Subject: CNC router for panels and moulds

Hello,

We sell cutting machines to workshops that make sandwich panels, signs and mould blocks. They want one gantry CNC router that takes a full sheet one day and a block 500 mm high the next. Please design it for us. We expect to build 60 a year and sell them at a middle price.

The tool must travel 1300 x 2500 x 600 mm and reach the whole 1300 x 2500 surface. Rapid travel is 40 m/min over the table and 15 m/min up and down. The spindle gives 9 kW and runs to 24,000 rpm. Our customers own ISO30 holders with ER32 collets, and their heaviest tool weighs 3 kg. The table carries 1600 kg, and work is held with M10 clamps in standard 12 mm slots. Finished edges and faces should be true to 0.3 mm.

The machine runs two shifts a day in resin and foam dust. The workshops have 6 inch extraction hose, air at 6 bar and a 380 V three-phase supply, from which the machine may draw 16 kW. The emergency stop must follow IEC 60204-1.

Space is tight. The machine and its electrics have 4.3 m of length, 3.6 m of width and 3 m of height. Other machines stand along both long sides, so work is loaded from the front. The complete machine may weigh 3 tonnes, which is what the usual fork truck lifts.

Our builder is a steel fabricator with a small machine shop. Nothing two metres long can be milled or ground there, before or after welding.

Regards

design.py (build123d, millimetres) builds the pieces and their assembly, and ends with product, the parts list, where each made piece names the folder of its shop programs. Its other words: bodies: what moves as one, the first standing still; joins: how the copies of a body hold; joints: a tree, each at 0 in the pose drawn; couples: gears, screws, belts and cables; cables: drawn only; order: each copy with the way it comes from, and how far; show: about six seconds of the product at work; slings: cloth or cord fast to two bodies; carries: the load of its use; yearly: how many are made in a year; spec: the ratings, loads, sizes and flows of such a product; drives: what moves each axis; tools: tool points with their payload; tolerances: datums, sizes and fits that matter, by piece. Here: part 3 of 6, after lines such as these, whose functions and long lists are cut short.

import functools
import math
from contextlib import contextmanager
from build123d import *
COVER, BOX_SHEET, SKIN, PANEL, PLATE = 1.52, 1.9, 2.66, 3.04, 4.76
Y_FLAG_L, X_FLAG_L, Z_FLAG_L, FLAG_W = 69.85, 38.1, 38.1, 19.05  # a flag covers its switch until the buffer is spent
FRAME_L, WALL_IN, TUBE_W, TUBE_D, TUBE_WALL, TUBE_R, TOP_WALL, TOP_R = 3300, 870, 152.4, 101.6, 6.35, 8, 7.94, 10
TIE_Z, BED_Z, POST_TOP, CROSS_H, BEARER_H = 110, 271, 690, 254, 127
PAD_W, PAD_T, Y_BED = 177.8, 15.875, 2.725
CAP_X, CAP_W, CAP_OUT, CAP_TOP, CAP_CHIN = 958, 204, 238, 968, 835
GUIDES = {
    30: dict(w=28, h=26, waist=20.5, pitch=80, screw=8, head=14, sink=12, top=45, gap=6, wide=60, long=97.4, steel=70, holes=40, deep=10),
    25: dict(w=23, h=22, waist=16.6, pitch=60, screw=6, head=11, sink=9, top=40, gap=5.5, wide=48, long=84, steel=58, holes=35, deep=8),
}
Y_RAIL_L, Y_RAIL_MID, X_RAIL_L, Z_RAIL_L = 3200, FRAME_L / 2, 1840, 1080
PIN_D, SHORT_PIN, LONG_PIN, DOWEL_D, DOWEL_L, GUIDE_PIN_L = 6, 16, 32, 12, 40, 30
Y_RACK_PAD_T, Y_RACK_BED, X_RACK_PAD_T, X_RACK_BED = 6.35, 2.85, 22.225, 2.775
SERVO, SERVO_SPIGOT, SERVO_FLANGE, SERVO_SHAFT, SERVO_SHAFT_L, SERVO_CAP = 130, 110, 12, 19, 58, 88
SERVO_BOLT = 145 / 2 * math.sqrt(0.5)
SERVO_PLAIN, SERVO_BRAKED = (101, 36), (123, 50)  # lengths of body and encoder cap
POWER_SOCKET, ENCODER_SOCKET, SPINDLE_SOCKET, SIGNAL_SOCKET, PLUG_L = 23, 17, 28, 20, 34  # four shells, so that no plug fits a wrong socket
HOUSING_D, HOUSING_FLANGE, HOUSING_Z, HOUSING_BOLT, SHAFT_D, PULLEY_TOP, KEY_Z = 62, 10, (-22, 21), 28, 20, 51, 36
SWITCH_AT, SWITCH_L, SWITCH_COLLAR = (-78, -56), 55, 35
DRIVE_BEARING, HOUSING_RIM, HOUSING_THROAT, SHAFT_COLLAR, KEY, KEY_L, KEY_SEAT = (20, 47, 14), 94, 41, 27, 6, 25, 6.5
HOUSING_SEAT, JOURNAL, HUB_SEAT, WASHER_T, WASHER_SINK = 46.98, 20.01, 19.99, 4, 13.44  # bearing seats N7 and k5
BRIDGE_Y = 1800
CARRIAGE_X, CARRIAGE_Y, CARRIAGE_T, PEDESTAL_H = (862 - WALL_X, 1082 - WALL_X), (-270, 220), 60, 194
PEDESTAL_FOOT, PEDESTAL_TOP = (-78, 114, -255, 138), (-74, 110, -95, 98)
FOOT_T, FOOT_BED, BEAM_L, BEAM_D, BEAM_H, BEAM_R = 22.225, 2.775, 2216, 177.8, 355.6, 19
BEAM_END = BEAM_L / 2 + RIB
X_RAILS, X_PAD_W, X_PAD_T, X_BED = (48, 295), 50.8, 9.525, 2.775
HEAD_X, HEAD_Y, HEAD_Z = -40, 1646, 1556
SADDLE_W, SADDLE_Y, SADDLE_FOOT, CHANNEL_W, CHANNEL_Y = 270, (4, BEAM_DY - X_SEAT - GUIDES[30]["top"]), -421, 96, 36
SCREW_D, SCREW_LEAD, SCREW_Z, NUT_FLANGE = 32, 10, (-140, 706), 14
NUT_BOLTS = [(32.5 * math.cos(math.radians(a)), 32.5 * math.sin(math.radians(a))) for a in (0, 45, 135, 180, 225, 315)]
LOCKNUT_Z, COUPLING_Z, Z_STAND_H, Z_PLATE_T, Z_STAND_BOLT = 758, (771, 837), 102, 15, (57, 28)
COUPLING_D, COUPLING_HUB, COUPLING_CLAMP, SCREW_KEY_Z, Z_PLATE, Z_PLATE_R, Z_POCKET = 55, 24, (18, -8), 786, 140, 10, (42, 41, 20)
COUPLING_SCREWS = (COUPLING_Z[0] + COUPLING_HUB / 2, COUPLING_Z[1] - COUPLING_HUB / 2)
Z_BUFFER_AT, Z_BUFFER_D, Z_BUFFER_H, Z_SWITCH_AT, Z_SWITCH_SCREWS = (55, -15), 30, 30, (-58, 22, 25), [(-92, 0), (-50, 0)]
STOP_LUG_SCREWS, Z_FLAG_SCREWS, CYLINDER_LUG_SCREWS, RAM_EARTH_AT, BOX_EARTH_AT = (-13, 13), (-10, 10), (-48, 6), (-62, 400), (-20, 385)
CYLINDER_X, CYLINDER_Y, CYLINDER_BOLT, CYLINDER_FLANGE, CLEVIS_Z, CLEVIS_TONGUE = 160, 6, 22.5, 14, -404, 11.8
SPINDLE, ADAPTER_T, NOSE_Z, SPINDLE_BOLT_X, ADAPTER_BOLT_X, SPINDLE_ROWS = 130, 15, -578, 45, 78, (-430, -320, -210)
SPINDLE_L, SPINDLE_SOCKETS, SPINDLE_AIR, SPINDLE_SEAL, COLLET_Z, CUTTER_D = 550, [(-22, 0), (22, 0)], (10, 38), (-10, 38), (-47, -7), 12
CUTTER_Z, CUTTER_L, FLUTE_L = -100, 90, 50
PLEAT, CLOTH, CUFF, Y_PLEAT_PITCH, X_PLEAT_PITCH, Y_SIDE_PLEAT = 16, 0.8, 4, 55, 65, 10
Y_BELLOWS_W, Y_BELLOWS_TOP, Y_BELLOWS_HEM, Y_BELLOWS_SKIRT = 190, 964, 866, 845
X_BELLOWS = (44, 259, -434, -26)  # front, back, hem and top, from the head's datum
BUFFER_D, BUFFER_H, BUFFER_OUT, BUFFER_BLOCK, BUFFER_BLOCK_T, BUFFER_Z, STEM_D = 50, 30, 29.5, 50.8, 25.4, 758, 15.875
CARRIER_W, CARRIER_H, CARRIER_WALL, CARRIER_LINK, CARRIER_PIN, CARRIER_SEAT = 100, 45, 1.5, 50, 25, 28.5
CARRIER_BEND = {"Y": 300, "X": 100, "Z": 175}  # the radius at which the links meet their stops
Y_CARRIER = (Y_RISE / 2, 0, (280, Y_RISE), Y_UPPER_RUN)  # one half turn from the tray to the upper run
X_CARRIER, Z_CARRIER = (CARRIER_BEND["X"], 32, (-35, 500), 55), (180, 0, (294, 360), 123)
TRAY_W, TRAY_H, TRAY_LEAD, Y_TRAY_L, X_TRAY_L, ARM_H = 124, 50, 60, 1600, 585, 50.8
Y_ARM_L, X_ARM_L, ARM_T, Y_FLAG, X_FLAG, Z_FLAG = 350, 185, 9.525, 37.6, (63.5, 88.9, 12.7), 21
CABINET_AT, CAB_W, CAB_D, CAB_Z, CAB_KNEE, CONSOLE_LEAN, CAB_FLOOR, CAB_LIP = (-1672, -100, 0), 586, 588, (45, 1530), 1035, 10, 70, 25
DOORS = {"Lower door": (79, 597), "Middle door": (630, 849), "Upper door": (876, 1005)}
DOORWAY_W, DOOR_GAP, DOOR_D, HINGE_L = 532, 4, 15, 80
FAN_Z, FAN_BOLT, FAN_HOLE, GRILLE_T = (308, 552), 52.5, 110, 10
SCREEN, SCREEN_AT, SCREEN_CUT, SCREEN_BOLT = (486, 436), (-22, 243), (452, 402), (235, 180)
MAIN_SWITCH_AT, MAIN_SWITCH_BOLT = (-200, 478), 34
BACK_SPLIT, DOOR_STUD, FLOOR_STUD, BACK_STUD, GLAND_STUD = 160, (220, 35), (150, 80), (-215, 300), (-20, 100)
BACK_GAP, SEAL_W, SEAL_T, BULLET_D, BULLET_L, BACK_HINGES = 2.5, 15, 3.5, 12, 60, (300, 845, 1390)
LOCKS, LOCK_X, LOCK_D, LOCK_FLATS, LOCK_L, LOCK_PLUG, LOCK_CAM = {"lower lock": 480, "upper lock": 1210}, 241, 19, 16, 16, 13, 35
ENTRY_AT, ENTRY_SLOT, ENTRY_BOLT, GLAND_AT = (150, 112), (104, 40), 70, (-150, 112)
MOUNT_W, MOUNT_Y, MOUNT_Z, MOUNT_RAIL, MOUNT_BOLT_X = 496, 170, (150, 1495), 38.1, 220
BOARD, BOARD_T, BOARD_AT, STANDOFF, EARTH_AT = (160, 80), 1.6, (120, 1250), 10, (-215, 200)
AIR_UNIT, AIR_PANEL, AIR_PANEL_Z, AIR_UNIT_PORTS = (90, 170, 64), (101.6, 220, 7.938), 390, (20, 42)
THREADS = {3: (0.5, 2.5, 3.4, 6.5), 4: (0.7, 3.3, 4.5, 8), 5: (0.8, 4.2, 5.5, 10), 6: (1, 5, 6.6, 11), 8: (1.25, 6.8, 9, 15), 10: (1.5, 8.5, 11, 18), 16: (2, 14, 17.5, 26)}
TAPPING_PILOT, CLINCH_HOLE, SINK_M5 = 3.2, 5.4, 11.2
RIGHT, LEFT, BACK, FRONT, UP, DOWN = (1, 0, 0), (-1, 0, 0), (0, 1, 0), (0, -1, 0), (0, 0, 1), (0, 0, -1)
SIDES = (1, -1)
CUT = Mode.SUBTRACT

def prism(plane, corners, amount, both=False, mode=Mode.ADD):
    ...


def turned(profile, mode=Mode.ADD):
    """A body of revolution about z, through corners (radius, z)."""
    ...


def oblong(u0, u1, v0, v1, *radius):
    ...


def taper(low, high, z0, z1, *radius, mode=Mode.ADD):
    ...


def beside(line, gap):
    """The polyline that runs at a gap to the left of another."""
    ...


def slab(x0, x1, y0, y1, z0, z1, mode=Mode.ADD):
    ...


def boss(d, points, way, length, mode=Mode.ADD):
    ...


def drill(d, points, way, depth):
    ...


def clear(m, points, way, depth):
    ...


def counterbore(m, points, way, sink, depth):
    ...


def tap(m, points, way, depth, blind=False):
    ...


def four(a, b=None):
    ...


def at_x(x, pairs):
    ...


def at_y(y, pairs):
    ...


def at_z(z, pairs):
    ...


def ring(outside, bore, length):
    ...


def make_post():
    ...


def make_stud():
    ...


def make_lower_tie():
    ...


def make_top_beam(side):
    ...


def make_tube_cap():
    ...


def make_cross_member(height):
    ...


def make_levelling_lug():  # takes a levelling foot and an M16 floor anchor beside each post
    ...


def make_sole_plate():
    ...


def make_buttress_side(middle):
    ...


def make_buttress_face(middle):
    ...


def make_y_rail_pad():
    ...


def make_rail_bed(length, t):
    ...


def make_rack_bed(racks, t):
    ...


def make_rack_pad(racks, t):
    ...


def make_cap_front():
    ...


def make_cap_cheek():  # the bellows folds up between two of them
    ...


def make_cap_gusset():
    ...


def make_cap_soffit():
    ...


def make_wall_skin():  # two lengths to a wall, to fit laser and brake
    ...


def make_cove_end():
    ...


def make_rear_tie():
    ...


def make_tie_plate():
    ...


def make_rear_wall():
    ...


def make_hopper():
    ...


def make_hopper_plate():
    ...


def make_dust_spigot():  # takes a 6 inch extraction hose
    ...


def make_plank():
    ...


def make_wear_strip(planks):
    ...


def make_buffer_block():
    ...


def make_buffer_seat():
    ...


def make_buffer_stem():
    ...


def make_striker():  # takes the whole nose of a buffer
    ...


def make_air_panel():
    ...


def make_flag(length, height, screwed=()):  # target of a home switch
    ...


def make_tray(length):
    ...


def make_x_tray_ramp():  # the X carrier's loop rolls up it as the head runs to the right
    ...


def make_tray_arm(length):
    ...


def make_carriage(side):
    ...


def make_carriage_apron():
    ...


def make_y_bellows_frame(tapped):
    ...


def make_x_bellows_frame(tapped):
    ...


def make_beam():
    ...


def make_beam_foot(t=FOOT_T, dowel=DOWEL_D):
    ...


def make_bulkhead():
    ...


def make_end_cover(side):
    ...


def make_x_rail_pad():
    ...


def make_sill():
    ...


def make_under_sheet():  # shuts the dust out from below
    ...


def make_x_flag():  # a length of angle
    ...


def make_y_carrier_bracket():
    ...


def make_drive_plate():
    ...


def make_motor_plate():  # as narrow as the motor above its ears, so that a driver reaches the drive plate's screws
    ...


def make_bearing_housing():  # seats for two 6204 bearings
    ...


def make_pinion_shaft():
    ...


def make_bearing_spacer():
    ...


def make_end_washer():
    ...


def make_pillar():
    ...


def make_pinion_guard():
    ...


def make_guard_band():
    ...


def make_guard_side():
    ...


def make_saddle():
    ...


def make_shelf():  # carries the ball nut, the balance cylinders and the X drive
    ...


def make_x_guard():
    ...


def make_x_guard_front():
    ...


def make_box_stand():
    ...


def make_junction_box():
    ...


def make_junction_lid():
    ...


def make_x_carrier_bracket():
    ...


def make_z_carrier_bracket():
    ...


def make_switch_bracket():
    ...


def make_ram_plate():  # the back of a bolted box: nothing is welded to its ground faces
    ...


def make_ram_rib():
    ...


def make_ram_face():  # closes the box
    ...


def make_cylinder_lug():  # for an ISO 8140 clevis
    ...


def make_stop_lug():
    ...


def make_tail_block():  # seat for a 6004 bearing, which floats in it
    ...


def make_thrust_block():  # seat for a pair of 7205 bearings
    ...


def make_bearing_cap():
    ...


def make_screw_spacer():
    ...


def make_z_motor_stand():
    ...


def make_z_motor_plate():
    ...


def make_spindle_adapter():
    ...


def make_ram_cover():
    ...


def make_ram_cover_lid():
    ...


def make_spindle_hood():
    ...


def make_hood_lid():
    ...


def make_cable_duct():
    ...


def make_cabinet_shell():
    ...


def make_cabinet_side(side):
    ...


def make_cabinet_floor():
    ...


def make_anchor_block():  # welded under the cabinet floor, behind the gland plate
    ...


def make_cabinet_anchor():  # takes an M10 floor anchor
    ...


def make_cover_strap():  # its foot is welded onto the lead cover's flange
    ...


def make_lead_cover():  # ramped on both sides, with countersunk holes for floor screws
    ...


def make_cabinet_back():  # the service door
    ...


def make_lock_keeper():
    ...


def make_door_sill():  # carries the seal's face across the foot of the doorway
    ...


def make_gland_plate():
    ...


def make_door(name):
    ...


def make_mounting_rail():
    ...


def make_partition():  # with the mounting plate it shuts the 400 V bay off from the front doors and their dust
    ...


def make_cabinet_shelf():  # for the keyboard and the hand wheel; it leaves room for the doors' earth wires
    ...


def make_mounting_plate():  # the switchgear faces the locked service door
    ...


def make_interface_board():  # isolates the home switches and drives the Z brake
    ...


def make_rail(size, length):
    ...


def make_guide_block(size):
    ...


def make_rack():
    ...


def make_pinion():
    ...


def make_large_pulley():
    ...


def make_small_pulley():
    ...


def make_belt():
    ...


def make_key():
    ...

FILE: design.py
def make_bearing_ring(bore, outside, width, inner):
    race = bore / 2 + 0.16 * (outside - bore)
    with BuildPart() as bearing:
        if inner:
            turned(oblong(bore / 2, race, 0, width))
        else:
            shield = outside / 2 - 0.14 * (outside - bore)
            turned([(race + 0.05, 0.3), (shield, 0.3), (shield, 0), (outside / 2, 0), (outside / 2, width), (shield, width), (shield, width - 0.3), (race + 0.05, width - 0.3)])
    return bearing.part


def sockets(lengths):
    """Where the power and the encoder plug seat on a servo."""
    return [(SERVO / 2 + 5, 0, lengths[0] - 22), (SERVO_CAP / 2 + 4, 0, sum(lengths) - 17)]


def make_servo(lengths):
    body, cap = lengths
    with BuildPart() as servo:
        with BuildSketch():
            RectangleRounded(SERVO, SERVO, 8)
        extrude(amount=body)
        chamfer(servo.edges().group_by(Axis.Z)[-1], 4)
        with BuildSketch(Plane.XY.offset(SERVO_FLANGE)):
            with Locations(*four(SERVO / 2)):
                RectangleRounded(44, 44, 8)
        extrude(amount=body, mode=CUT)
        turned([(0, -6), (SERVO_SPIGOT / 2 - 0.02, -6), (SERVO_SPIGOT / 2 - 0.02, 0), (SERVO_CAP / 2, 0), (SERVO_CAP / 2, body + cap, 6), (0, body + cap)])
        for d, (x, y, z) in zip((POWER_SOCKET, ENCODER_SOCKET), sockets(lengths)):
            boss(d, [(x + 10, y, z)], LEFT, 20)
        clear(8, at_z(0, four(SERVO_BOLT)), UP, SERVO_FLANGE)
        drill(SERVO_SHAFT + 0.1, [(0, 0, -6)], UP, 100)
        drill(61, [(0, 0, 19.9)], UP, 60.2)
    return servo.part


def make_servo_rotor():
    with BuildPart() as rotor:
        boss(SERVO_SHAFT, [(0, 0, -SERVO_SHAFT_L)], UP, SERVO_SHAFT_L + 92)
        chamfer(rotor.edges().group_by(Axis.Z)[0], 0.5)
        boss(60, [(0, 0, 20)], UP, 60)
        slab(0, SERVO_SHAFT / 2 + 2.5, -3, 3, 3 - SERVO_SHAFT_L, 35 - SERVO_SHAFT_L)  # its key
    return rotor.part


def make_plug(socket):
    r = socket / 2
    with BuildPart() as plug:
        turned([(r, 0), (r + 3, 0), (r + 3, 14), (r + 1.5, 15), (r + 1.5, PLUG_L - 8), (r - 2.5, PLUG_L), (0, PLUG_L), (0, 10), (r, 10)])
    return plug.part


def make_home_switch():
    with BuildPart() as switch:
        boss(12, [(0, 0, -SWITCH_COLLAR)], UP, SWITCH_L)
        with BuildSketch():
            RegularPolygon(8.5, 6, major_radius=False)
        extrude(amount=4)
    return switch.part


def make_buffer(d, height, m, stud):
    with BuildPart() as buffer:
        turned([(0, -stud), (m / 2, -stud), (m / 2, 0), (d / 2, 0), (d / 2, 0.6 * height), (0.35 * d, height), (0, height)])
    return buffer.part


def make_ball_screw():
    low, high = SCREW_Z
    with BuildPart() as screw:
        turned([(0, low - 16), (9.5, low - 16), (JOURNAL / 2, low - 15.5), (JOURNAL / 2, low), (SCREW_D / 2, low), (SCREW_D / 2, high), (12.5, high), (12.5, LOCKNUT_Z + 12),
                (10, LOCKNUT_Z + 12), (10, COUPLING_Z[0] + 30), (9.5, COUPLING_Z[0] + 30.5), (0, COUPLING_Z[0] + 30.5)])
        with BuildSketch(Plane.XZ.offset(KEY_SEAT)):  # DIN 6885 keyway
            with Locations((0, SCREW_KEY_Z)):
                SlotOverall(KEY_L, KEY, rotation=90)
        extrude(amount=4, mode=CUT)
    return screw.part


def make_ball_nut():  # DIN 69051 flange
    with BuildPart() as nut:
        turned([(SCREW_D / 2, -76), (25, -76), (25, 0), (40, 0), (40, NUT_FLANGE), (SCREW_D / 2, NUT_FLANGE)])
        slab(-40, 40, -31, 31, -76, NUT_FLANGE, Mode.INTERSECT)
        drill(SCREW_D + 0.1, [(0, 0, NUT_FLANGE)], DOWN, 90)
        clear(8, at_z(0, NUT_BOLTS), UP, NUT_FLANGE)
    return nut.part


def make_locknut():
    with BuildPart() as nut:
        turned([(12.5, 0), (16.5, 0), (19, 1.5), (19, 7), (16, 7), (15, 10.5), (12.5, 10.5)])
        with PolarLocations(19, 4):
            Box(4, 5, 20, mode=CUT)
    return nut.part


def make_coupling():  # each hub is keyed, slit, and drawn shut by a cap screw
    (low, high), r, (x, seat) = COUPLING_Z, COUPLING_D / 2, COUPLING_CLAMP
    with BuildPart() as coupling:
        boss(COUPLING_D, [(0, 0, low)], UP, high - low)
        for s, end, bore, depth in ((1, low, 20, 31), (-1, high, SERVO_SHAFT, 35)):
            root = end + s * COUPLING_HUB
            turned(oblong(r - 2.5, r + 1, root, root + 2 * s), CUT)
            drill(bore + 0.02, [(0, 0, end)], (0, 0, s), depth)
            slab(-3.01, 3.01, -bore / 2 - 2.8, 0, end, end + s * depth, CUT)
            slab(0, r, -0.75, 0.75, end, root, CUT)
            slab(0, r, -r, r, root, root + 2 * s, CUT)
        counterbore(6, [(x, -r, z) for z in COUPLING_SCREWS], BACK, r + seat, r)
        tap(6, [(x, 0, z) for z in COUPLING_SCREWS], BACK, r)
    return coupling.part


AIR_PORT, PISTON_Z = (0, -33.5, -236), (350, 370)  # the stroke outlasts each Z buffer by 10


def make_cylinder():
    with BuildPart() as cylinder:
        turned([(8.05, -296), (22.5, -296), (22.5, -266), (21.5, -266), (21.5, 430), (26, 430), (26, 459), (0, 459), (0, 435), (20, 435), (20, -260), (8.05, -260)])
        with BuildSketch():
            RectangleRounded(60, 60, 5)
            Circle(20, mode=CUT)
        extrude(amount=CYLINDER_FLANGE)
        clear(6, at_z(0, four(CYLINDER_BOLT)), UP, CYLINDER_FLANGE)
        drill(4, [(0, 0, 435)], UP, 24)  # vent
        slab(-4, 4, AIR_PORT[1] - 4, -21, -256, AIR_PORT[2])  # elbow for the air hose
        drill(4, [(0, -18, -252)], FRONT, -AIR_PORT[1] - 17)
        drill(6, [AIR_PORT], DOWN, 18)
    return cylinder.part


def make_piston_rod():
    with BuildPart() as rod:
        turned([(0, CLEVIS_Z + 30), (10, CLEVIS_Z + 30), (10, CLEVIS_Z + 48), (8, CLEVIS_Z + 48), (8, PISTON_Z[0]), (19.95, PISTON_Z[0]), (19.95, PISTON_Z[1]), (0, PISTON_Z[1])])
        slab(-12, 12, -12, 12, CLEVIS_Z - 14, CLEVIS_Z + 34)  # ISO 8140 clevis
        slab(-6, 6, -12, 12, CLEVIS_Z - 14, CLEVIS_Z + 24, CUT)
        drill(12, [(-12, 0, CLEVIS_Z)], RIGHT, 24)
    return rod.part


def make_clevis_pin():
    with BuildPart() as pin:
        turned([(0, -29), (5.5, -29), (6, -28), (6, -25.35), (4.5, -25.35), (4.5, -24.2), (6, -24.2), (6, 0), (9, 0), (9, 3), (0, 3)])
    return pin.part


def make_e_clip():  # DIN 6799
    with BuildPart() as clip:
        add(ring(18.5, 9, 1.1))
        slab(0, 10, -3.8, 3.8, 0, 1.1, CUT)
    return clip.part


def make_spindle():  # z from the nose
    with BuildPart() as spindle:
        slab(-SPINDLE / 2, SPINDLE / 2, -SPINDLE / 2, SPINDLE / 2, 64, 462)
        chamfer(spindle.edges().filter_by(Axis.Z), 6)
        turned([(0, 4), (36, 4), (46, 16), (46, 40), (59, 40), (59, 470), (55, 474), (55, SPINDLE_L), (0, SPINDLE_L)])  # nose below, release cylinder and fan above
        for d, at in zip((SPINDLE_SOCKET, SIGNAL_SOCKET), SPINDLE_SOCKETS):
            boss(d, [(*at, SPINDLE_L)], UP, 10)
        drill(6, at_z(SPINDLE_L, [SPINDLE_AIR, SPINDLE_SEAL]), DOWN, 15)
        turned([(0, 4), (27.55, 4), (27.55, 99.9), (36, 99.9), (36, 340.1), (20.05, 340.1), (20.05, 421), (0, 421)], CUT)
        tap(8, [(s * SPINDLE_BOLT_X, SPINDLE / 2, z - NOSE_Z) for s in SIDES for z in SPINDLE_ROWS], FRONT, 16)
    return spindle.part


ISO30 = [(15.875, 0), (8.8, 48.4), (6, 48.4), (6, 72), (0, 72)]  # the 7:24 taper and its pull stud


def make_spindle_shaft():
    with BuildPart() as shaft:
        turned([*ISO30, (0, 420), (20, 420), (20, 340), (35, 340), (35, 100), (27.5, 100), (27.5, 0)])
    return shaft.part


def collet_cone(z):  # DIN 6499 ER32, 8 degrees a side
    return 11.8 + (COLLET_Z[1] - z) * math.tan(math.radians(8)), z


def make_collet():
    low, high = COLLET_Z
    with BuildPart() as collet:
        turned([(CUTTER_D / 2, high), collet_cone(high), collet_cone(low + 6.5), (12.75, low), (CUTTER_D / 2, low)])
        for first, z in ((0, low + 16), (45, high - 16)):  # slit from each end in turn
            with Locations((0, 0, z)):
                with PolarLocations(12, 4, first):
                    Box(14, 0.8, 34, mode=CUT)
    return collet.part


def make_collet_nut():
    low = COLLET_Z[0]
    with BuildPart() as nut:
        turned([(12.75, low), (21, low), (24, low + 3), (24, low + 23), (20, low + 23), (20, low + 6.5), collet_cone(low + 6.5)])
        with Locations((0, 0, low)):
            with PolarLocations(24, 6):
                Box(4, 6, 24, mode=CUT)
    return nut.part


def make_tool_holder():
    with BuildPart() as holder:
        turned([*ISO30, (0, -6), collet_cone(-6), collet_cone(-37), (20, -37), (20, -18), (25, -18), (25, -13), (22, -10), (25, -7), (25, -2), (15.875, -2)])
    return holder.part


def make_cutter():  # its tip reaches the table at the end of the Z travel
    with BuildPart() as cutter:
        turned([(0, CUTTER_Z + 0.6), (CUTTER_D / 2, CUTTER_Z), (CUTTER_D / 2, CUTTER_Z + CUTTER_L), (0, CUTTER_Z + CUTTER_L)])
        for s in SIDES:  # a flute with its rake, and the relief behind the next edge
            prism(Plane.XY.offset(CUTTER_Z), [(s * x, s * y) for x, y in ((2.5, 0.8), (7, -0.2), (7, -7), (-7, -7), (-6.1, -0.3), (-5, -2.7), (-1, -3))], FLUTE_L, mode=CUT)
    return cutter.part


def pleats(length, pitch):
    """The folds of a bellows: how far along, and 1 at an inner fold, 0 at an outer one."""
    count = 2 * round(length / pitch)
    return [(0, 1), *((CUFF + (length - 2 * CUFF) * k / count, 1 - k % 2) for k in range(count + 1)), (length, 1)]


def y_bellows_span(front):
    return (PLATE - CAP_OUT, BRIDGE_Y + CARRIAGE_Y[0]) if front else (BRIDGE_Y + CARRIAGE_Y[1], FRAME_L + CAP_OUT - PLATE)


def make_y_bellows(side, front):
    start, end = y_bellows_span(front)
    hems, folds = (Y_BELLOWS_SKIRT, Y_BELLOWS_HEM)[::side], []
    for y, inner in pleats(end - start, Y_PLEAT_PITCH):
        half, top = Y_BELLOWS_W / 2 - inner * Y_SIDE_PLEAT, Y_BELLOWS_TOP - inner * PLEAT
        line = [(half, hems[1]), (half, top), (-half, top), (-half, hems[0])]
        folds.append(Wire.make_polygon(at_y(y, line + beside(line, CLOTH)[::-1])))
    with BuildPart() as bellows:
        add(Solid.make_loft(folds, ruled=True), clean=False)
    return bellows.part


def x_bellows_span(side):
    return sorted((side * SADDLE_W / 2, side * BEAM_END - HEAD_X))


def make_x_bellows(side):
    (front, back, hem, top), (start, end) = X_BELLOWS, x_bellows_span(side)
    folds = []
    for x, inner in pleats(end - start, X_PLEAT_PITCH):
        line = [(back, top - inner * PLEAT), (front + inner * PLEAT, top - inner * PLEAT), (front + inner * PLEAT, hem)]
        folds.append(Wire.make_polygon(at_x(x, line + beside(line, CLOTH)[::-1])))
    with BuildPart() as bellows:
        add(Solid.make_loft(folds, ruled=True), clean=False)
    return bellows.part


@functools.cache
def carrier_path(shape):
    """The middle line of a cable carrier, in XY, from its fixed end."""
    radius, slope, (u, v), straight = shape
    rise = (v - 2 * radius) / math.sin(math.radians(slope)) if slope else 0
    with BuildLine() as path:
        run = Line((0, 0), (u + straight + rise * math.cos(math.radians(slope)), 0))
        run = JernArc(run @ 1, run % 1, radius, 180 - slope)
        if slope:
            run = Line(run @ 1, run @ 1 + (run % 1) * rise)
            run = JernArc(run @ 1, run % 1, radius, slope)
        Line(run @ 1, (u, v))
    return path.wire()


def make_carrier(shape):
    path = carrier_path(shape)
    links, seam = round(path.length / CARRIER_LINK), 2 / path.length
    stations = [(0, 0), *((k / links + j * seam, 1 - abs(j)) for k in range(1, links) for j in (-1, 0, 1)), (1, 0)]
    with BuildPart() as carrier:
        for wall, mode in ((0, Mode.ADD), (CARRIER_WALL, CUT)):
            edges = [[tuple(path @ t + (path % t).cross(Vector(UP)) * s * (CARRIER_H / 2 - wall - groove))[:2] for t, groove in stations] for s in SIDES]
            prism(Plane.XZ, edges[0] + edges[1][::-1], CARRIER_W / 2 - wall, both=True, mode=mode)
        for s in SIDES:
            boss(12, [(u + CARRIER_PIN, s * CARRIER_W / 2, v) for u, v in ((0, 0), shape[2])], (0, s, 0), 0.7)  # these snap into the end brackets
    return carrier.part


CARRIER_SCREWS = [(CARRIER_PIN, s * CARRIER_PIN, -CARRIER_SEAT) for s in SIDES]


def make_carrier_end():
    half = CARRIER_W / 2 + 0.1
    with BuildPart() as end:
        slab(0, 2 * CARRIER_PIN - 5, -half - 2, half + 2, -CARRIER_SEAT, 14)
        slab(0, 2 * CARRIER_PIN, -half, half, -CARRIER_H / 2, 14, CUT)
        drill(12.1, [(CARRIER_PIN, -CARRIER_W, 0)], BACK, 2 * CARRIER_W)
        tap(5, CARRIER_SCREWS, UP, CARRIER_SEAT)
    return end.part


def make_grommet():
    with BuildPart() as grommet:
        turned([(3, -BOX_SHEET - 2), (13, -BOX_SHEET - 2), (13, -BOX_SHEET), (11, -BOX_SHEET), (11, 0), (14, 0), (14, 2), (3, 2)])
    return grommet.part


def make_edge_guard(w, h, t):  # lines a cable's hole or window in a wall of thickness t
    with BuildPart() as guard:
        for z, thick, grow, mode in ((-t - 1, 1, 4, Mode.ADD), (-t, t, 0, Mode.ADD), (0, 1, 4, Mode.ADD), (-t - 1, t + 2, -2, CUT)):
            with BuildSketch(Plane.XY.offset(z)):
                if w == h:
                    Circle((w + grow) / 2)
                else:
                    RectangleRounded(w + grow, h + grow, 5 + grow / 2)
            extrude(amount=thick, mode=mode)
    return guard.part


PEDESTAL_SLOPE = (PEDESTAL_H - CARRIAGE_T) / (PEDESTAL_TOP[2] - PEDESTAL_FOOT[2])


def make_hole_plug():  # trimmed flush with the carriage's slope
    with BuildPart() as plug:
        boss(THREADS[8][3] + 0.1, [(0, 0, -14)], UP, 28)
        split(bisect_by=Plane((0, 0, 0), z_dir=(0, -PEDESTAL_SLOPE, 1)), keep=Keep.BOTTOM)
    return plug.part


def make_clinch_nut():
    with BuildPart() as nut:
        turned([(2, -0.9), (CLINCH_HOLE / 2, -0.9), (CLINCH_HOLE / 2, 0), (3.95, 0), (3.95, 2), (2, 2)])
    return nut.part


def make_earth_stud():
    with BuildPart() as stud:
        turned([(0, 0), (3, 0), (3, 11.3), (2.3, 12), (0, 12)])
    return stud.part


def ears(size):
    """The screw holes of a unit that is fixed by ears at its top and bottom."""
    return four(size[0] / 2 - 15, size[1] / 2 + 8) if size[0] > 100 else [(0, s * (size[1] / 2 + 8)) for s in SIDES]


def make_unit(size, fins=False, terminals=True):  # a bought unit in its case
    w, h, d = size
    with BuildPart() as unit:
        slab(-w / 2, w / 2, -h / 2 - 15, h / 2 + 15, 0, 2)
        prism(Plane.XY, oblong(-w / 2, w / 2, -h / 2, h / 2, 2), d)
        if terminals:
            for s in SIDES:
                slab(-w / 2, w / 2, s * h / 2, s * (h / 2 - 14), d - 12, d, CUT)
            with Locations((0, 0, d - 12)):
                with GridLocations(14, h - 14, int(w / 14), 2):
                    Hole(3, 2)
        if fins:
            with Locations((0, 0, 26)):
                with GridLocations(12, 1, int(w / 12) - 1, 1):
                    Box(8, h, 40, mode=CUT)
        clear(4, at_z(0, ears(size)), UP, 2)
    return unit.part

def make_air_unit():
    w, h, d = AIR_UNIT
    with BuildPart() as unit:
        slab(-w / 2, w / 2, -h / 2 - 15, h / 2 + 15, 0, 2)
        prism(Plane.XY, oblong(-w / 2, w / 2, 5, 57, 3), d)
        prism(Plane.XY, oblong(-w / 2, -12, 50, h / 2, 3), d - 10)  # pressure switch
        boss(40, [(24, 5, d / 2 + 4)], FRONT, 65)  # bowl
        boss(10, [(24, 5, d / 2 + 4)], FRONT, 80)  # drain
        clear(4, at_z(0, ears(AIR_UNIT)), UP, 2)
    return unit.part


def make_screen():
    with BuildPart() as screen:
        prism(Plane.XY, oblong(-SCREEN[0] / 2, SCREEN[0] / 2, -SCREEN[1] / 2, SCREEN[1] / 2, 4), 9)
        with Locations((0, 0, 9)):
            Box(SCREEN[0] - 50, SCREEN[1] - 50, 1, mode=CUT)
        Box(SCREEN_CUT[0] - 2, SCREEN_CUT[1] - 2, 45, align=(Align.CENTER, Align.CENTER, Align.MAX))
        tap(4, at_z(0, four(*SCREEN_BOLT)), UP, 8)
    return screen.part


def make_button(kind):
    heads = {"push": [(14.5, 9), (11.5, 9), (11.5, 13, 2), (0, 13)], "stop": [(14.5, 16), (20, 18), (20, 30, 7), (0, 30)], "turn": [(14.5, 12), (0, 12)]}
    with BuildPart() as button:
        turned([(0, -20), (11, -20), (11, 0), (14.5, 0), *heads[kind]])
        if kind == "turn":
            slab(-3, 3, -13, 13, 12, 24)
    return button.part


def make_contact_block():  # with the nut that clamps the button
    with BuildPart() as block:
        boss(30, [(0, 0, 0)], DOWN, 10)
        slab(-15, 15, -20, 20, -45, -10)
        drill(22, [(0, 0, 0)], DOWN, 22)
    return block.part


SWITCH_BODY, SWITCH_SHAFT, SWITCH_SOCKET = (80, 70), 8, (22, 42)


def make_switch_body():  # its shaft reaches through the mounting plate to the handle on the door
    (wide, deep), reach = SWITCH_BODY, MOUNT_Y - COVER - SWITCH_SOCKET[0] - 3
    with BuildPart() as body:
        prism(Plane.XY, oblong(-wide / 2, wide / 2, -wide / 2, wide / 2, 4), -deep)
        Box(SWITCH_SHAFT, SWITCH_SHAFT, reach, align=(Align.CENTER, Align.CENTER, Align.MIN))
        tap(4, at_z(0, four(MAIN_SWITCH_BOLT)), DOWN, 12)
    return body.part


def make_switch_coupling():  # holds the shaft, and so the door, unless the switch is off; its pawl is left out
    wide, (floor, mouth) = SWITCH_BODY[0], SWITCH_SOCKET
    with BuildPart() as coupling:
        prism(Plane.XY, oblong(-wide / 2, wide / 2, -wide / 2, wide / 2, 4), -14)
        boss(34, [(0, 0, 0)], DOWN, mouth)
        slab(-SWITCH_SHAFT + 1, SWITCH_SHAFT - 1, -SWITCH_SHAFT / 2 - 0.3, SWITCH_SHAFT / 2 + 0.3, -mouth, -floor, CUT)
        chamfer(coupling.faces().sort_by(Axis.Z)[0].inner_wires()[0].edges(), 3)
        tap(4, at_z(0, four(MAIN_SWITCH_BOLT)), DOWN, 12)
        drill(SWITCH_SHAFT, [(0, 0, 0)], DOWN, 20)
    return coupling.part


def make_switch_plate():
    with BuildPart() as plate:
        prism(Plane.XY, oblong(-43, 43, -43, 43, 6), GRILLE_T)
        clear(4, at_z(0, four(MAIN_SWITCH_BOLT)), UP, GRILLE_T)
        drill(8, [(0, 0, 0)], UP, GRILLE_T)
    return plate.part


def make_switch_knob():
    with BuildPart() as knob:
        turned([(0, -20), (4, -20), (4, GRILLE_T), (33, GRILLE_T), (31, 26), (0, 26)])
        prism(Plane.XY.offset(26), oblong(-30, 30, -7, 7, 5), 16)
    return knob.part


def make_fan():
    with BuildPart() as fan:
        with BuildSketch():
            RectangleRounded(120, 120, 5)
            Circle(57, mode=CUT)
            Circle(24)
            with PolarLocations(40, 7):
                Rectangle(42, 2, rotation=25)
        extrude(amount=-38)
        tap(4, at_z(0, four(FAN_BOLT)), DOWN, 12)
    return fan.part


def make_fan_grille():
    with BuildPart() as grille:
        with BuildSketch():
            RectangleRounded(125, 125, 6)
            with GridLocations(1, 9, 1, 11):
                Rectangle(92, 4, mode=CUT)
        extrude(amount=GRILLE_T)
        clear(4, at_z(0, four(FAN_BOLT)), UP, GRILLE_T)
    return grille.part


HINGE_OUT = 3.5  # from the cabinet's front to the hinge pin


def make_hinge_leaf(fixed):
    half, edge = HINGE_L / 2, DOOR_GAP / 2
    with BuildPart() as leaf:
        if fixed:
            prism(Plane.XY, [(edge - 1.2, 0), (edge, 0), (edge, HINGE_OUT + COVER), (20, HINGE_OUT + COVER), (20, HINGE_OUT + COVER + 1.2), (edge - 1.2, HINGE_OUT + COVER + 1.2)], half, both=True)
            Cylinder(3, HINGE_L)
            turned(oblong(1.5, 3.2, -half / 2, half / 2), CUT)
        else:
            slab(-edge, 1.2 - edge, 0, HINGE_OUT + DOOR_D, -half, half)
            Cylinder(3.2, HINGE_L, mode=CUT)
            slab(-edge, 1.2 - edge, 0, 5, 0.1 - half / 2, half / 2 - 0.1)
            Cylinder(3, half - 0.2)
            Cylinder(1.55, half, mode=CUT)
    return leaf.part


def make_door_catch():  # its magnet reaches past the door's flange to the steel skin
    with BuildPart() as catch:
        prism(Plane.XY, [(-20, COVER), (-1, COVER), (-1, DOOR_D + 4), (10, DOOR_D + 4), (10, COVER), (24, COVER), (24, DOOR_D + 14), (-20, DOOR_D + 14)], 22, both=True)
    return catch.part


def make_bullet_hinge(lower):
    r, half, pin, lift = BULLET_D / 2, BULLET_L / 2, 3.5, 22
    with BuildPart() as barrel:
        if lower:
            turned([(0, -half), (r, -half, 4), (r, 0), (pin, 0), (pin, lift - 1), (pin - 1, lift), (0, lift)])
        else:
            turned([(0, half), (r, half, 4), (r, 0), (pin + 0.05, 0), (pin + 0.05, lift + 1), (0, lift + 1)])
    return barrel.part


def make_lock_barrel():
    with BuildPart() as barrel:
        boss(LOCK_D, [(0, 0, 0)], DOWN, LOCK_L)
        Box(LOCK_D, LOCK_FLATS, 2 * LOCK_L, mode=Mode.INTERSECT)
        turned([(0, 0), (11.5, 0), (11.5, 1.5), (10.5, 2.5), (0, 2.5)])
        drill(LOCK_PLUG + 0.1, [(0, 0, 2.5)], DOWN, LOCK_L + 2.5)
    return barrel.part


def make_lock_plug():
    grip = LOCK_L + 0.2
    with BuildPart() as plug:
        boss(LOCK_PLUG, [(0, 0, 2.5)], DOWN, grip + 2.5)
        slab(-1.15, 1.15, -3.9, 3.9, -14, 2.5, CUT)  # keyway
        taper((-8, LOCK_CAM, -9, 9), (-7, LOCK_CAM - 3, -4.5, 4.5), -grip - 2, -grip, 3)  # ramps, which draw the door onto its seal
        prism(Plane.XY.offset(-grip - 2), oblong(-8, LOCK_CAM, -9, 9, 3), -1)
        boss(9, [(0, 0, -grip)], DOWN, 6.5)  # the cam's screw
    return plug.part


def make_door_seal():  # drawn at its free thickness
    half, low, high = CAB_W / 2 - 5, BACK_SPLIT + 5, CAB_Z[1] - 5
    with BuildPart() as seal:
        prism(Plane.XZ, oblong(-half, half, low, high), SEAL_T)
        prism(Plane.XZ, oblong(SEAL_W - half, half - SEAL_W, low + SEAL_W, high - SEAL_W), SEAL_T, mode=CUT)
    return seal.part


def make_levelling_foot():
    with BuildPart() as foot:
        turned([(0, 0), (35, 0), (35, 6), (16, 12), (8, 12), (8, 94), (7, 95), (0, 95)])
        with BuildSketch(Plane.XY.offset(12)):
            RegularPolygon(12, 6, major_radius=False)
        extrude(amount=12)
    return foot.part


def make_castor_fork():
    with BuildPart() as fork:
        prism(Plane.YZ, [(-20, 58), (20, 58), (26, 18), (8, 18)], 14, both=True)
        slab(-11, 11, -30, 50, 0, 56, CUT)
        boss(8, [(-14, 16, 25)], RIGHT, 28)
        boss(44, [(0, 0, 58)], UP, CAB_FLOOR - 58)
        boss(10, [(0, 0, CAB_FLOOR)], UP, 15)
    return fork.part


def make_castor_wheel():
    with BuildPart() as wheel:
        boss(50, [(-10.9, 16, 25)], RIGHT, 21.8)
        fillet(wheel.edges().filter_by(GeomType.CIRCLE), 3)
        drill(8.1, [(-11, 16, 25)], RIGHT, 22)
    return wheel.part


def make_cable_entry():
    with BuildPart() as entry:
        with BuildSketch():
            RectangleRounded(2 * ENTRY_BOLT + 20, ENTRY_SLOT[1] + 20, 5)
        extrude(amount=3)
        with BuildSketch():
            RectangleRounded(ENTRY_SLOT[0] + 16, ENTRY_SLOT[1] + 16, 5)
        extrude(amount=16)
        Box(*ENTRY_SLOT, 40, mode=CUT)
        clear(4, [(s * ENTRY_BOLT, 0, 0) for s in SIDES], UP, 3)
    return entry.part


def make_gland():
    with BuildPart() as gland:
        with BuildSketch():
            RegularPolygon(20, 6, major_radius=False)
        extrude(amount=6)
        turned([(0, -12), (16, -12), (16, 0), (19, 0), (19, 32, 6), (0, 32)])
        drill(20, [(0, 0, -12)], UP, 44)
    return gland.part


def make_mains_plug():  # IEC 60309
    with BuildPart() as plug:
        turned([(0, 0), (14, 0), (22, 30), (36, 50), (40, 150), (35, 150), (35, 210), (31, 210), (31, 155), (0, 155)])
        with PolarLocations(18, 5):
            boss(8, [(0, 0, 155)], UP, 48)
    return plug.part


def make_air_coupling():
    with BuildPart() as coupling:
        turned([(3, 0), (8, 0), (8, 22), (6, 22), (6, 30), (4.5, 32), (6, 34), (5, 42), (3, 42)])
    return coupling.part


def make_nut(d, flats, height):
    with BuildPart() as nut:
        with BuildSketch():
            RegularPolygon(flats / 2, 6, major_radius=False)
            Circle(d / 2, mode=CUT)
        extrude(amount=height)
    return nut.part


def make_standoff():
    with BuildPart() as standoff:
        add(make_nut(3, 5.5, STANDOFF))
        boss(3, [(0, 0, -6)], UP, 9)
    return standoff.part


def make_earth_lug():
    with BuildPart() as lug:
        add(ring(12, 6.4, 1))
        slab(-3, 3, -20, -5, 0, 1)
        slab(-3, 3, -20, -10, 0, 6)
    return lug.part


def make_dowel(d, length):
    with BuildPart() as dowel:
        boss(d, [(0, 0, 0)], UP, length)
        chamfer(dowel.edges().filter_by(GeomType.CIRCLE), d / 10)
    return dowel.part


# Head diameter, head height and key of each standard's screws
HEADS = {
    "ISO4762": {3: (5.5, 3, 2.5), 4: (7, 4, 3), 5: (8.5, 5, 4), 6: (10, 6, 5), 8: (13, 8, 6), 10: (16, 10, 8), 16: (24, 16, 14)},
    "ISO7380": {4: (7.6, 2.2, 2.5), 5: (9.5, 2.75, 3), 6: (10.5, 3.3, 4)},
    "ISO10642": {5: (11.2, 0, 3), 6: (WASHER_SINK, 0, 4)},
    "ISO4026": {5: (5, 0, 2.5), 8: (8, 0, 4)},
    "TAPPING": {4.2: (8, 3.4, 2.5)},
}


def make_screw(standard, d, length):
    across, high, key = HEADS[standard][d]
    r, rim = d / 2, across / 2
    head = {
        "ISO4762": [(r, 0), (rim, 0), (rim, 0.9 * high), (0.9 * rim, high)],
        "ISO7380": [(r, 0), (rim, 0), (rim, 0.15 * high), (0.8 * rim, 0.6 * high), (0.45 * rim, high)],
        "ISO10642": [(r, r - rim), (rim, 0)],
        "ISO4026": [(r, 0)],
        "TAPPING": [(r, 0), (rim, 0), (rim, 0.6 * high), (0.65 * rim, high)],
    }[standard]
    tip = [(0.4, -length), (r, 0.8 * d - length)] if standard == "TAPPING" else [(r - 0.6, -length), (r, 0.6 - length)]
    with BuildPart() as screw:
        turned([(0, -length), *tip, *head, (0, high)])
        with BuildSketch(Plane.XY.offset(high)):
            RegularPolygon(key / 2, 6, major_radius=False)
        extrude(amount=-0.6 * key, mode=CUT)
    return screw.part


# ---------------------------------------------------------------- list of pieces

MAKERS, PIECES = {}, {}
STEEL, SHEET_STEEL, ALUMINIUM = "mild steel S235", "steel DC01", "aluminium 6061-T6"
WHITE, RED, BLACK, BLACKENED = "white paint", "#f01818 paint", "black plastic", "blackened steel"


def made(name, maker, *sizes, material=STEEL, finish=WHITE):
    MAKERS[name] = functools.partial(maker, *sizes)
    PIECES[name] = {"folder": name.lower().replace(" ", "_"), "material": material, "finish": finish}


def bought(name, title, maker, *sizes, **facts):
    MAKERS[name] = functools.partial(maker, *sizes)
    PIECES[name] = {"bought": title, **facts}


def threads(d, points, way, length, male=False, pitch=None):
    return [{"male": male, "d": d, "pitch": pitch or THREADS[d][0], "from": list(p), "to": list(Vector(p) + Vector(way) * length)} for p in points]


HAND = {1: "Right", -1: "Left"}

made("Post", make_post)
made("Stud", make_stud)
made("Lower tie", make_lower_tie)
made("Tube cap", make_tube_cap)
made("Cross beam", make_cross_member, CROSS_H)
made("Tapped bearer", make_cross_member, BEARER_H)
made("Levelling lug", make_levelling_lug)
made("Sole plate", make_sole_plate)
made("End buttress side", make_buttress_side, False)
made("End buttress face", make_buttress_face, False)
made("Middle buttress side", make_buttress_side, True)
made("Middle buttress face", make_buttress_face, True)
made("Y rail pad", make_y_rail_pad)
made("Y rack pad", make_rack_pad, 2, Y_RACK_PAD_T)
made("X rack pad", make_rack_pad, 1, X_RACK_PAD_T)
made("Cap front", make_cap_front)
made("Cap cheek", make_cap_cheek)
made("Cap gusset", make_cap_gusset)
made("Cap soffit", make_cap_soffit)
made("Wall skin", make_wall_skin)
made("Cove end", make_cove_end)
made("Rear tie", make_rear_tie)
made("Tie plate", make_tie_plate)
made("Rear wall", make_rear_wall)
made("Hopper", make_hopper)
made("Hopper plate", make_hopper_plate)
made("Dust spigot", make_dust_spigot)
made("Table plank", make_plank, material="aluminium 6063-T6", finish="aluminium")
made("Wide table strip", make_wear_strip, 2, material="PVC", finish="#4c4c4c plastic")
made("Narrow table strip", make_wear_strip, 1, material="PVC", finish="#4c4c4c plastic")
made("Buffer block", make_buffer_block)
made("Buffer stem", make_buffer_stem)
made("Buffer seat", make_buffer_seat)
made("Striker", make_striker, finish=BLACKENED)
made("Air panel", make_air_panel)
made("Y flag", make_flag, Y_FLAG_L, Y_FLAG)
made("Z flag", make_flag, Z_FLAG_L, Z_FLAG, Z_FLAG_SCREWS, finish=BLACKENED)
made("X flag", make_x_flag)
made("Y tray", make_tray, Y_TRAY_L)
made("X tray", make_tray, X_TRAY_L)
made("X tray ramp", make_x_tray_ramp)
made("Y tray arm", make_tray_arm, Y_ARM_L)
made("X tray arm", make_tray_arm, X_ARM_L)
made("Carriage apron", make_carriage_apron, material=SHEET_STEEL)
made("Y bellows frame", make_y_bellows_frame, False, finish=BLACKENED)
made("Y bellows end frame", make_y_bellows_frame, True, finish=BLACKENED)
made("X bellows frame", make_x_bellows_frame, False, finish=BLACKENED)
made("X bellows end frame", make_x_bellows_frame, True, finish=BLACKENED)
made("Beam", make_beam)
made("Beam foot", make_beam_foot)
made("Bulkhead", make_bulkhead)
made("X rail pad", make_x_rail_pad)
made("Sill", make_sill)
made("Under sheet", make_under_sheet, material=SHEET_STEEL)
made("Y carrier bracket", make_y_carrier_bracket, material=SHEET_STEEL, finish=RED)
made("X carrier bracket", make_x_carrier_bracket, material=SHEET_STEEL, finish=RED)
made("Z carrier bracket", make_z_carrier_bracket, material=SHEET_STEEL, finish=RED)
made("Cable duct", make_cable_duct, material=SHEET_STEEL, finish=RED)
made("Drive plate", make_drive_plate, finish=BLACKENED)
made("Motor plate", make_motor_plate, finish=BLACKENED)
made("Bearing housing", make_bearing_housing, material="steel C45", finish=BLACKENED)
made("Drive shaft", make_pinion_shaft, material="steel C45", finish=BLACKENED)
made("Bearing spacer", make_bearing_spacer, material="steel C45", finish=BLACKENED)
made("End washer", make_end_washer, material="steel C45", finish=BLACKENED)
made("Pillar", make_pillar, material="steel C45", finish=BLACKENED)
made("Pinion guard", make_pinion_guard, material=SHEET_STEEL)
made("X guard front", make_x_guard_front, material=SHEET_STEEL)
made("Gland plate", make_gland_plate, material=SHEET_STEEL)
made("Guard band", make_guard_band, material=SHEET_STEEL)
made("Guard side", make_guard_side, material=SHEET_STEEL)
made("Saddle", make_saddle)
made("Shelf", make_shelf)
made("X guard", make_x_guard, material=SHEET_STEEL)
made("Box stand", make_box_stand)
made("Junction box", make_junction_box, material=SHEET_STEEL)
made("Junction lid", make_junction_lid, material=SHEET_STEEL)
made("Switch bracket", make_switch_bracket, material=SHEET_STEEL, finish=BLACKENED)
made("Ram plate", make_ram_plate)
made("Ram rib", make_ram_rib)
made("Ram face", make_ram_face)
made("Cylinder lug", make_cylinder_lug, finish=BLACKENED)
made("Stop lug", make_stop_lug, finish=BLACKENED)
made("Tail block", make_tail_block, finish=BLACKENED)
made("Thrust block", make_thrust_block, finish=BLACKENED)
made("Bearing cap", make_bearing_cap, material="steel C45", finish=BLACKENED)
made("Screw spacer", make_screw_spacer, material="steel C45", finish=BLACKENED)
made("Z motor stand", make_z_motor_stand, material=ALUMINIUM)
made("Z motor plate", make_z_motor_plate, material=ALUMINIUM)
made("Spindle adapter", make_spindle_adapter, material=ALUMINIUM, finish="anodised aluminium")
made("Ram cover", make_ram_cover, material=SHEET_STEEL)
made("Ram cover top", make_ram_cover_lid, material=SHEET_STEEL)
made("Spindle hood", make_spindle_hood, material=SHEET_STEEL)
made("Hood top", make_hood_lid, material=SHEET_STEEL)
made("Cabinet shell", make_cabinet_shell, material=SHEET_STEEL)
made("Cabinet floor", make_cabinet_floor)
made("Anchor block", make_anchor_block)
made("Cabinet anchor", make_cabinet_anchor)
made("Lead cover", make_lead_cover, finish="#f0c010 paint")
made("Cover strap", make_cover_strap, finish="#f0c010 paint")
made("Cabinet back", make_cabinet_back, material=SHEET_STEEL)
made("Lock keeper", make_lock_keeper)
made("Door sill", make_door_sill, material=SHEET_STEEL)
made("Partition", make_partition, material=SHEET_STEEL)
made("Cabinet shelf", make_cabinet_shelf, material=SHEET_STEEL)
made("Mounting bar", make_mounting_rail)
made("Mounting plate", make_mounting_plate, material="aluminium 5052-H32", finish="aluminium")
made("Interface board", make_interface_board, material="FR4", finish="green plastic")
for door_name in DOORS:
    made(door_name, make_door, door_name, material=SHEET_STEEL)
for hand, word in HAND.items():
    made(f"{word} top beam", make_top_beam, hand)
    made(f"{word} carriage", make_carriage, hand, material="cast iron")
    made(f"{word} end cover", make_end_cover, hand)
    made(f"{word} cabinet side", make_cabinet_side, hand, material=SHEET_STEEL)
    bought(f"{word} front bellows", f"pleated way-cover bellows, U 190 x 119, 295 closed, 2950 open, {word.lower()} front", make_y_bellows, hand, True, material="fabric", finish="black fabric")
    bought(f"{word} rear bellows", f"pleated way-cover bellows, U 190 x 119, 300 closed, 3000 open, {word.lower()} rear", make_y_bellows, hand, False, material="fabric", finish="black fabric")
    bought(f"{word} beam bellows", f"pleated way-cover bellows, L 408 x 215, 190 closed, 1680 open, {word.lower()}", make_x_bellows, hand, material="fabric", finish="black fabric")
for bed_name, *bed in (("Y rail bed", make_rail_bed, Y_RAIL_L, Y_BED), ("X rail bed", make_rail_bed, X_RAIL_L, X_BED), ("Y rack bed", make_rack_bed, 2, Y_RACK_BED),
                       ("X rack bed", make_rack_bed, 1, X_RACK_BED), ("Foot bed", make_beam_foot, FOOT_BED, DOWEL_D + 1)):
    bought(bed_name, f"steel-filled epoxy moulding resin, 140 MPa, for the {bed_name}", *bed, material="epoxy resin", finish="dark grey plastic")
for axis_name, guide, rail_length, per_metre, block_grams in (("Y", 30, Y_RAIL_L, 4.47, 880), ("X", 30, X_RAIL_L, 4.47, 880), ("Z", 25, Z_RAIL_L, 3.21, 510)):
    guide_title = f"profile rail and carriages {guide}, standard, {rail_length} long"
    bought(f"{axis_name} rail", guide_title, make_rail, guide, rail_length, material="bearing steel", finish="ground steel", grams=round(per_metre * rail_length))
    bought(f"{axis_name} guide block", guide_title, make_guide_block, guide, material="bearing steel", finish="ground steel", grams=block_grams,
           threads=threads(GUIDES[guide]["screw"], at_z(GUIDES[guide]["top"], four(GUIDES[guide]["holes"] / 2)), DOWN, GUIDES[guide]["deep"]))
for axis_name, carrier_shape in (("Y", Y_CARRIER), ("X", X_CARRIER), ("Z", Z_CARRIER)):
    bought(f"{axis_name} cable carrier", f"enclosed flexible cable carrier 45 x 100, bend radius {CARRIER_BEND[axis_name]}, for the {axis_name} axis", make_carrier, carrier_shape, material="PA6", finish=BLACK, flexible=True)
for servo_name, lengths, extra, grams in (("Servo", SERVO_PLAIN, "", 4000), ("Braked servo", SERVO_BRAKED, ", 24 V holding brake", 6000)):
    servo_title = f"AC servo motor 400 V 850 W, 5.39 N m, 1500 rpm, 130 flange, 20-bit encoder{extra}"
    bought(servo_name, servo_title, make_servo, lengths, material="aluminium", finish="black paint", grams=grams,
           threads=threads(POWER_SOCKET, sockets(lengths)[:1], RIGHT, 10, True, 1) + threads(ENCODER_SOCKET, sockets(lengths)[1:], RIGHT, 10, True, 1))
    bought(f"{servo_name} rotor", servo_title, make_servo_rotor, material="steel", finish="bright steel", grams=1500)
for bearing_name, bearing_title, bearing_sizes in (("Drive bearing", "BEARING 6204", DRIVE_BEARING), ("Tail bearing", "BEARING 6004", (20, 42, 12)), ("Thrust bearing", "angular contact ball bearing 7205 B 2RS, 25 x 52 x 15, sealed, greased, matched back to back with light preload", (25, 52, 15))):
    bought(f"{bearing_name} inner ring", bearing_title, make_bearing_ring, *bearing_sizes, True, material="bearing steel")
    bought(f"{bearing_name} outer ring", bearing_title, make_bearing_ring, *bearing_sizes, False, material="bearing steel")

RACK_SET = "helical rack and pinion set, module 2, 20 teeth, hardened and ground, quality 6, keyway P9"
BALL_SCREW = "ball screw and nut 32 x 10, thread 846 long, 47.1 kN"
CYLINDER = "air cylinder 40 x 675 with mid flange, rod clevis and pin"
MOTOR_SPINDLE = "air-cooled spindle motor 380 V 9 kW, 24000 rpm, ISO30, with ER32 holder, air seal, taper blow-off and thermal switch"
MAIN_SWITCH = "main switch, 3 poles, 400 V 63 A, with extension shaft and terminal shrouds"
SWITCH_HANDLE = "door-interlocking rotary handle for an 8 mm square shaft, padlockable"
CAM_LOCK, BULLET_HINGE = "quarter-turn key lock M19 x 16 with a 35 cam and its nut", "weld-on steel barrel hinge 12 x 60 with a 7 pin, for 15 kg"
HINGE = "weld-on steel hinge 80"
bought("Rack", RACK_SET, make_rack, material="steel", finish="grey steel")
bought("Pinion", RACK_SET, make_pinion, material="steel", finish="grey steel")
bought("Large pulley", "timing pulley HTD 5M, 96 teeth, 25 mm belt, bore 20, keyway P9", make_large_pulley, material="steel", finish=BLACKENED)
bought("Small pulley", "timing pulley HTD 5M, 24 teeth, 25 mm belt, bore 19, keyway P9", make_small_pulley, material="steel", finish=BLACKENED, threads=threads(5, [(-18, 0, KEY_Z)], RIGHT, 8.5))
bought("Timing belt", "timing belt round-tooth 5 mm, 25 wide, endless, 575 long, 115 teeth", make_belt, material="rubber", finish="black rubber", flexible=True)
bought("Key", "parallel key 6 x 6 x 25 with round ends", make_key, material="steel")
bought("Ball screw", BALL_SCREW, make_ball_screw, material="bearing steel", finish="bright steel", threads=threads(25, [(0, 0, LOCKNUT_Z + 12)], DOWN, 18, True, 1.5))
bought("Ball nut", BALL_SCREW, make_ball_nut, material="bearing steel", finish="grey steel")
bought("Locknut", "self-locking slotted bearing locknut GUK 25, M25 x 1.5", make_locknut, material="steel", finish=BLACKENED, threads=threads(25, [(0, 0, 0)], UP, 10.5, pitch=1.5))
bought("Coupling", "backlash-free jaw coupling 55 x 66 with clamp hubs and keyways, bores 19 and 20, 60 N m", make_coupling, material="aluminium", finish="dark grey paint",
       threads=threads(6, [(COUPLING_CLAMP[0], 0.75, z) for z in COUPLING_SCREWS], BACK, 16))
bought("Balance cylinder", CYLINDER, make_cylinder, material="aluminium", finish="anodised aluminium", grams=1300)
bought("Piston rod", CYLINDER, make_piston_rod, material="steel", finish="grey steel", grams=1500)
bought("Clevis pin", CYLINDER, make_clevis_pin, material="steel", finish="zinc steel")
bought("Spindle", MOTOR_SPINDLE, make_spindle, material="aluminium", finish="#606060 paint", grams=20000,
       threads=threads(8, [(s * SPINDLE_BOLT_X, SPINDLE / 2, z - NOSE_Z) for s in SIDES for z in SPINDLE_ROWS], FRONT, 16)
       + threads(SPINDLE_SOCKET, at_z(SPINDLE_L, SPINDLE_SOCKETS[:1]), UP, 10, True, 1) + threads(SIGNAL_SOCKET, at_z(SPINDLE_L, SPINDLE_SOCKETS[1:]), UP, 10, True, 1))
bought("Spindle shaft", MOTOR_SPINDLE, make_spindle_shaft, material="steel", finish="ground steel", grams=7000)
bought("Tool holder", MOTOR_SPINDLE, make_tool_holder, material="steel", finish="bright steel", threads=threads(40, [(0, 0, -20)], DOWN, 17, True, 1.5))
bought("Cutter", "carbide-tipped router bit 12 x 50 x 90, two straight flutes", make_cutter, material="steel", finish="bright steel")
bought("Collet", "ER32 spring collet clamp for 12 mm shanks", make_collet, material="spring steel", finish="ground steel")
bought("Collet nut", "ER32 collet nut M40 x 1.5", make_collet_nut, material="steel", finish="bright steel", threads=threads(40, [(0, 0, -24)], DOWN, 16, pitch=1.5))
bought("E-clip", "DIN6799 9", make_e_clip)
bought("Mains plug", "five-pole industrial mains plug 400 V 63 A, with earth", make_mains_plug, material="PA6", finish="grey plastic")
bought("Air coupling", "quick-coupling plug for an 8 mm air hose", make_air_coupling, material="brass", finish="brass")
for plug_name, plug_title, shell in (("Motor plug", "power plug, 6 poles, 630 V 15 A", POWER_SOCKET), ("Encoder plug", "signal plug, 8 poles", ENCODER_SOCKET),
                                     ("Spindle power plug", "power plug, 4 poles, 630 V 30 A", SPINDLE_SOCKET), ("Spindle signal plug", "signal plug, 12 poles", SIGNAL_SOCKET)):
    bought(plug_name, f"keyed circular {plug_title}, with coupling nut M{shell} x 1", make_plug, shell, material="aluminium", finish="black paint", threads=threads(shell, [(0, 0, 0)], UP, 10, pitch=1))
bought("Home switch", "inductive proximity sensor M12 x 1, 4 mm range, 24 V, PNP, normally closed", make_home_switch, material="brass", finish="nickel", grams=30, threads=threads(12, [(0, 0, 0)], DOWN, SWITCH_COLLAR, True, 1))
bought("Buffer", "polyurethane stop buffer 50 x 30, M10 stud, 100 J in 15 mm", make_buffer, BUFFER_D, BUFFER_H, 10, 12, material="rubber", finish="#d89030 plastic", threads=threads(10, [(0, 0, 0)], DOWN, 12, True))
bought("Z buffer", "polyurethane stop buffer 30 x 30, M8 stud, 36 J in 15 mm", make_buffer, Z_BUFFER_D, Z_BUFFER_H, 8, 8.5, material="rubber", finish="black rubber", threads=threads(8, [(0, 0, 0)], DOWN, 8.5, True))
bought("Carrier end", "end bracket for a cable carrier 45 x 100, with M5 bushes and tie comb", make_carrier_end, material="PA6", finish=BLACK, threads=threads(5, CARRIER_SCREWS, UP, 6))
bought("Hole plug", "rubber blanking plug for a 15 hole", make_hole_plug, material="rubber", finish="white plastic")
bought("Clinch nut", "CLINCH M4", make_clinch_nut)
bought("Earth stud", "STUD M6x12", make_earth_stud, finish="zinc steel")
bought("Nut M6", "ISO4032 M6", make_nut, 6, 10, 5.2)
bought("Nut M10", "ISO4032 M10", make_nut, 10, 16, 8.4)
bought("Nut M16", "ISO4032 M16", make_nut, 16, 24, 14.8)
bought("Levelling foot", "steel levelling foot M16 x 70, base 70, 2000 kg", make_levelling_foot, material="steel", finish="zinc steel", threads=threads(16, [(0, 0, 24)], UP, 71, True))
bought("Washer M8", "ISO7089 M8", ring, 16, 8.4, 1.6)
bought("Washer M10", "ISO7089 M10", ring, 20, 10.5, 2)
bought("Grommet", "rubber grommet for a 22 hole", make_grommet, material="rubber", finish="black rubber")
for pin_name, pin_d, pin_l in (("Dowel", DOWEL_D, DOWEL_L), ("Guide pin", DOWEL_D, GUIDE_PIN_L), ("Long pin", PIN_D, LONG_PIN), ("Short pin", PIN_D, SHORT_PIN)):
    bought(pin_name, f"ISO2338 {pin_d}x{pin_l}", make_dowel, pin_d, pin_l)
bought("Air service unit", "air filter G1/4 with sight bowl, drain, shut-off cock and 24 V pressure switch", make_air_unit, finish="anodised aluminium", grams=700)
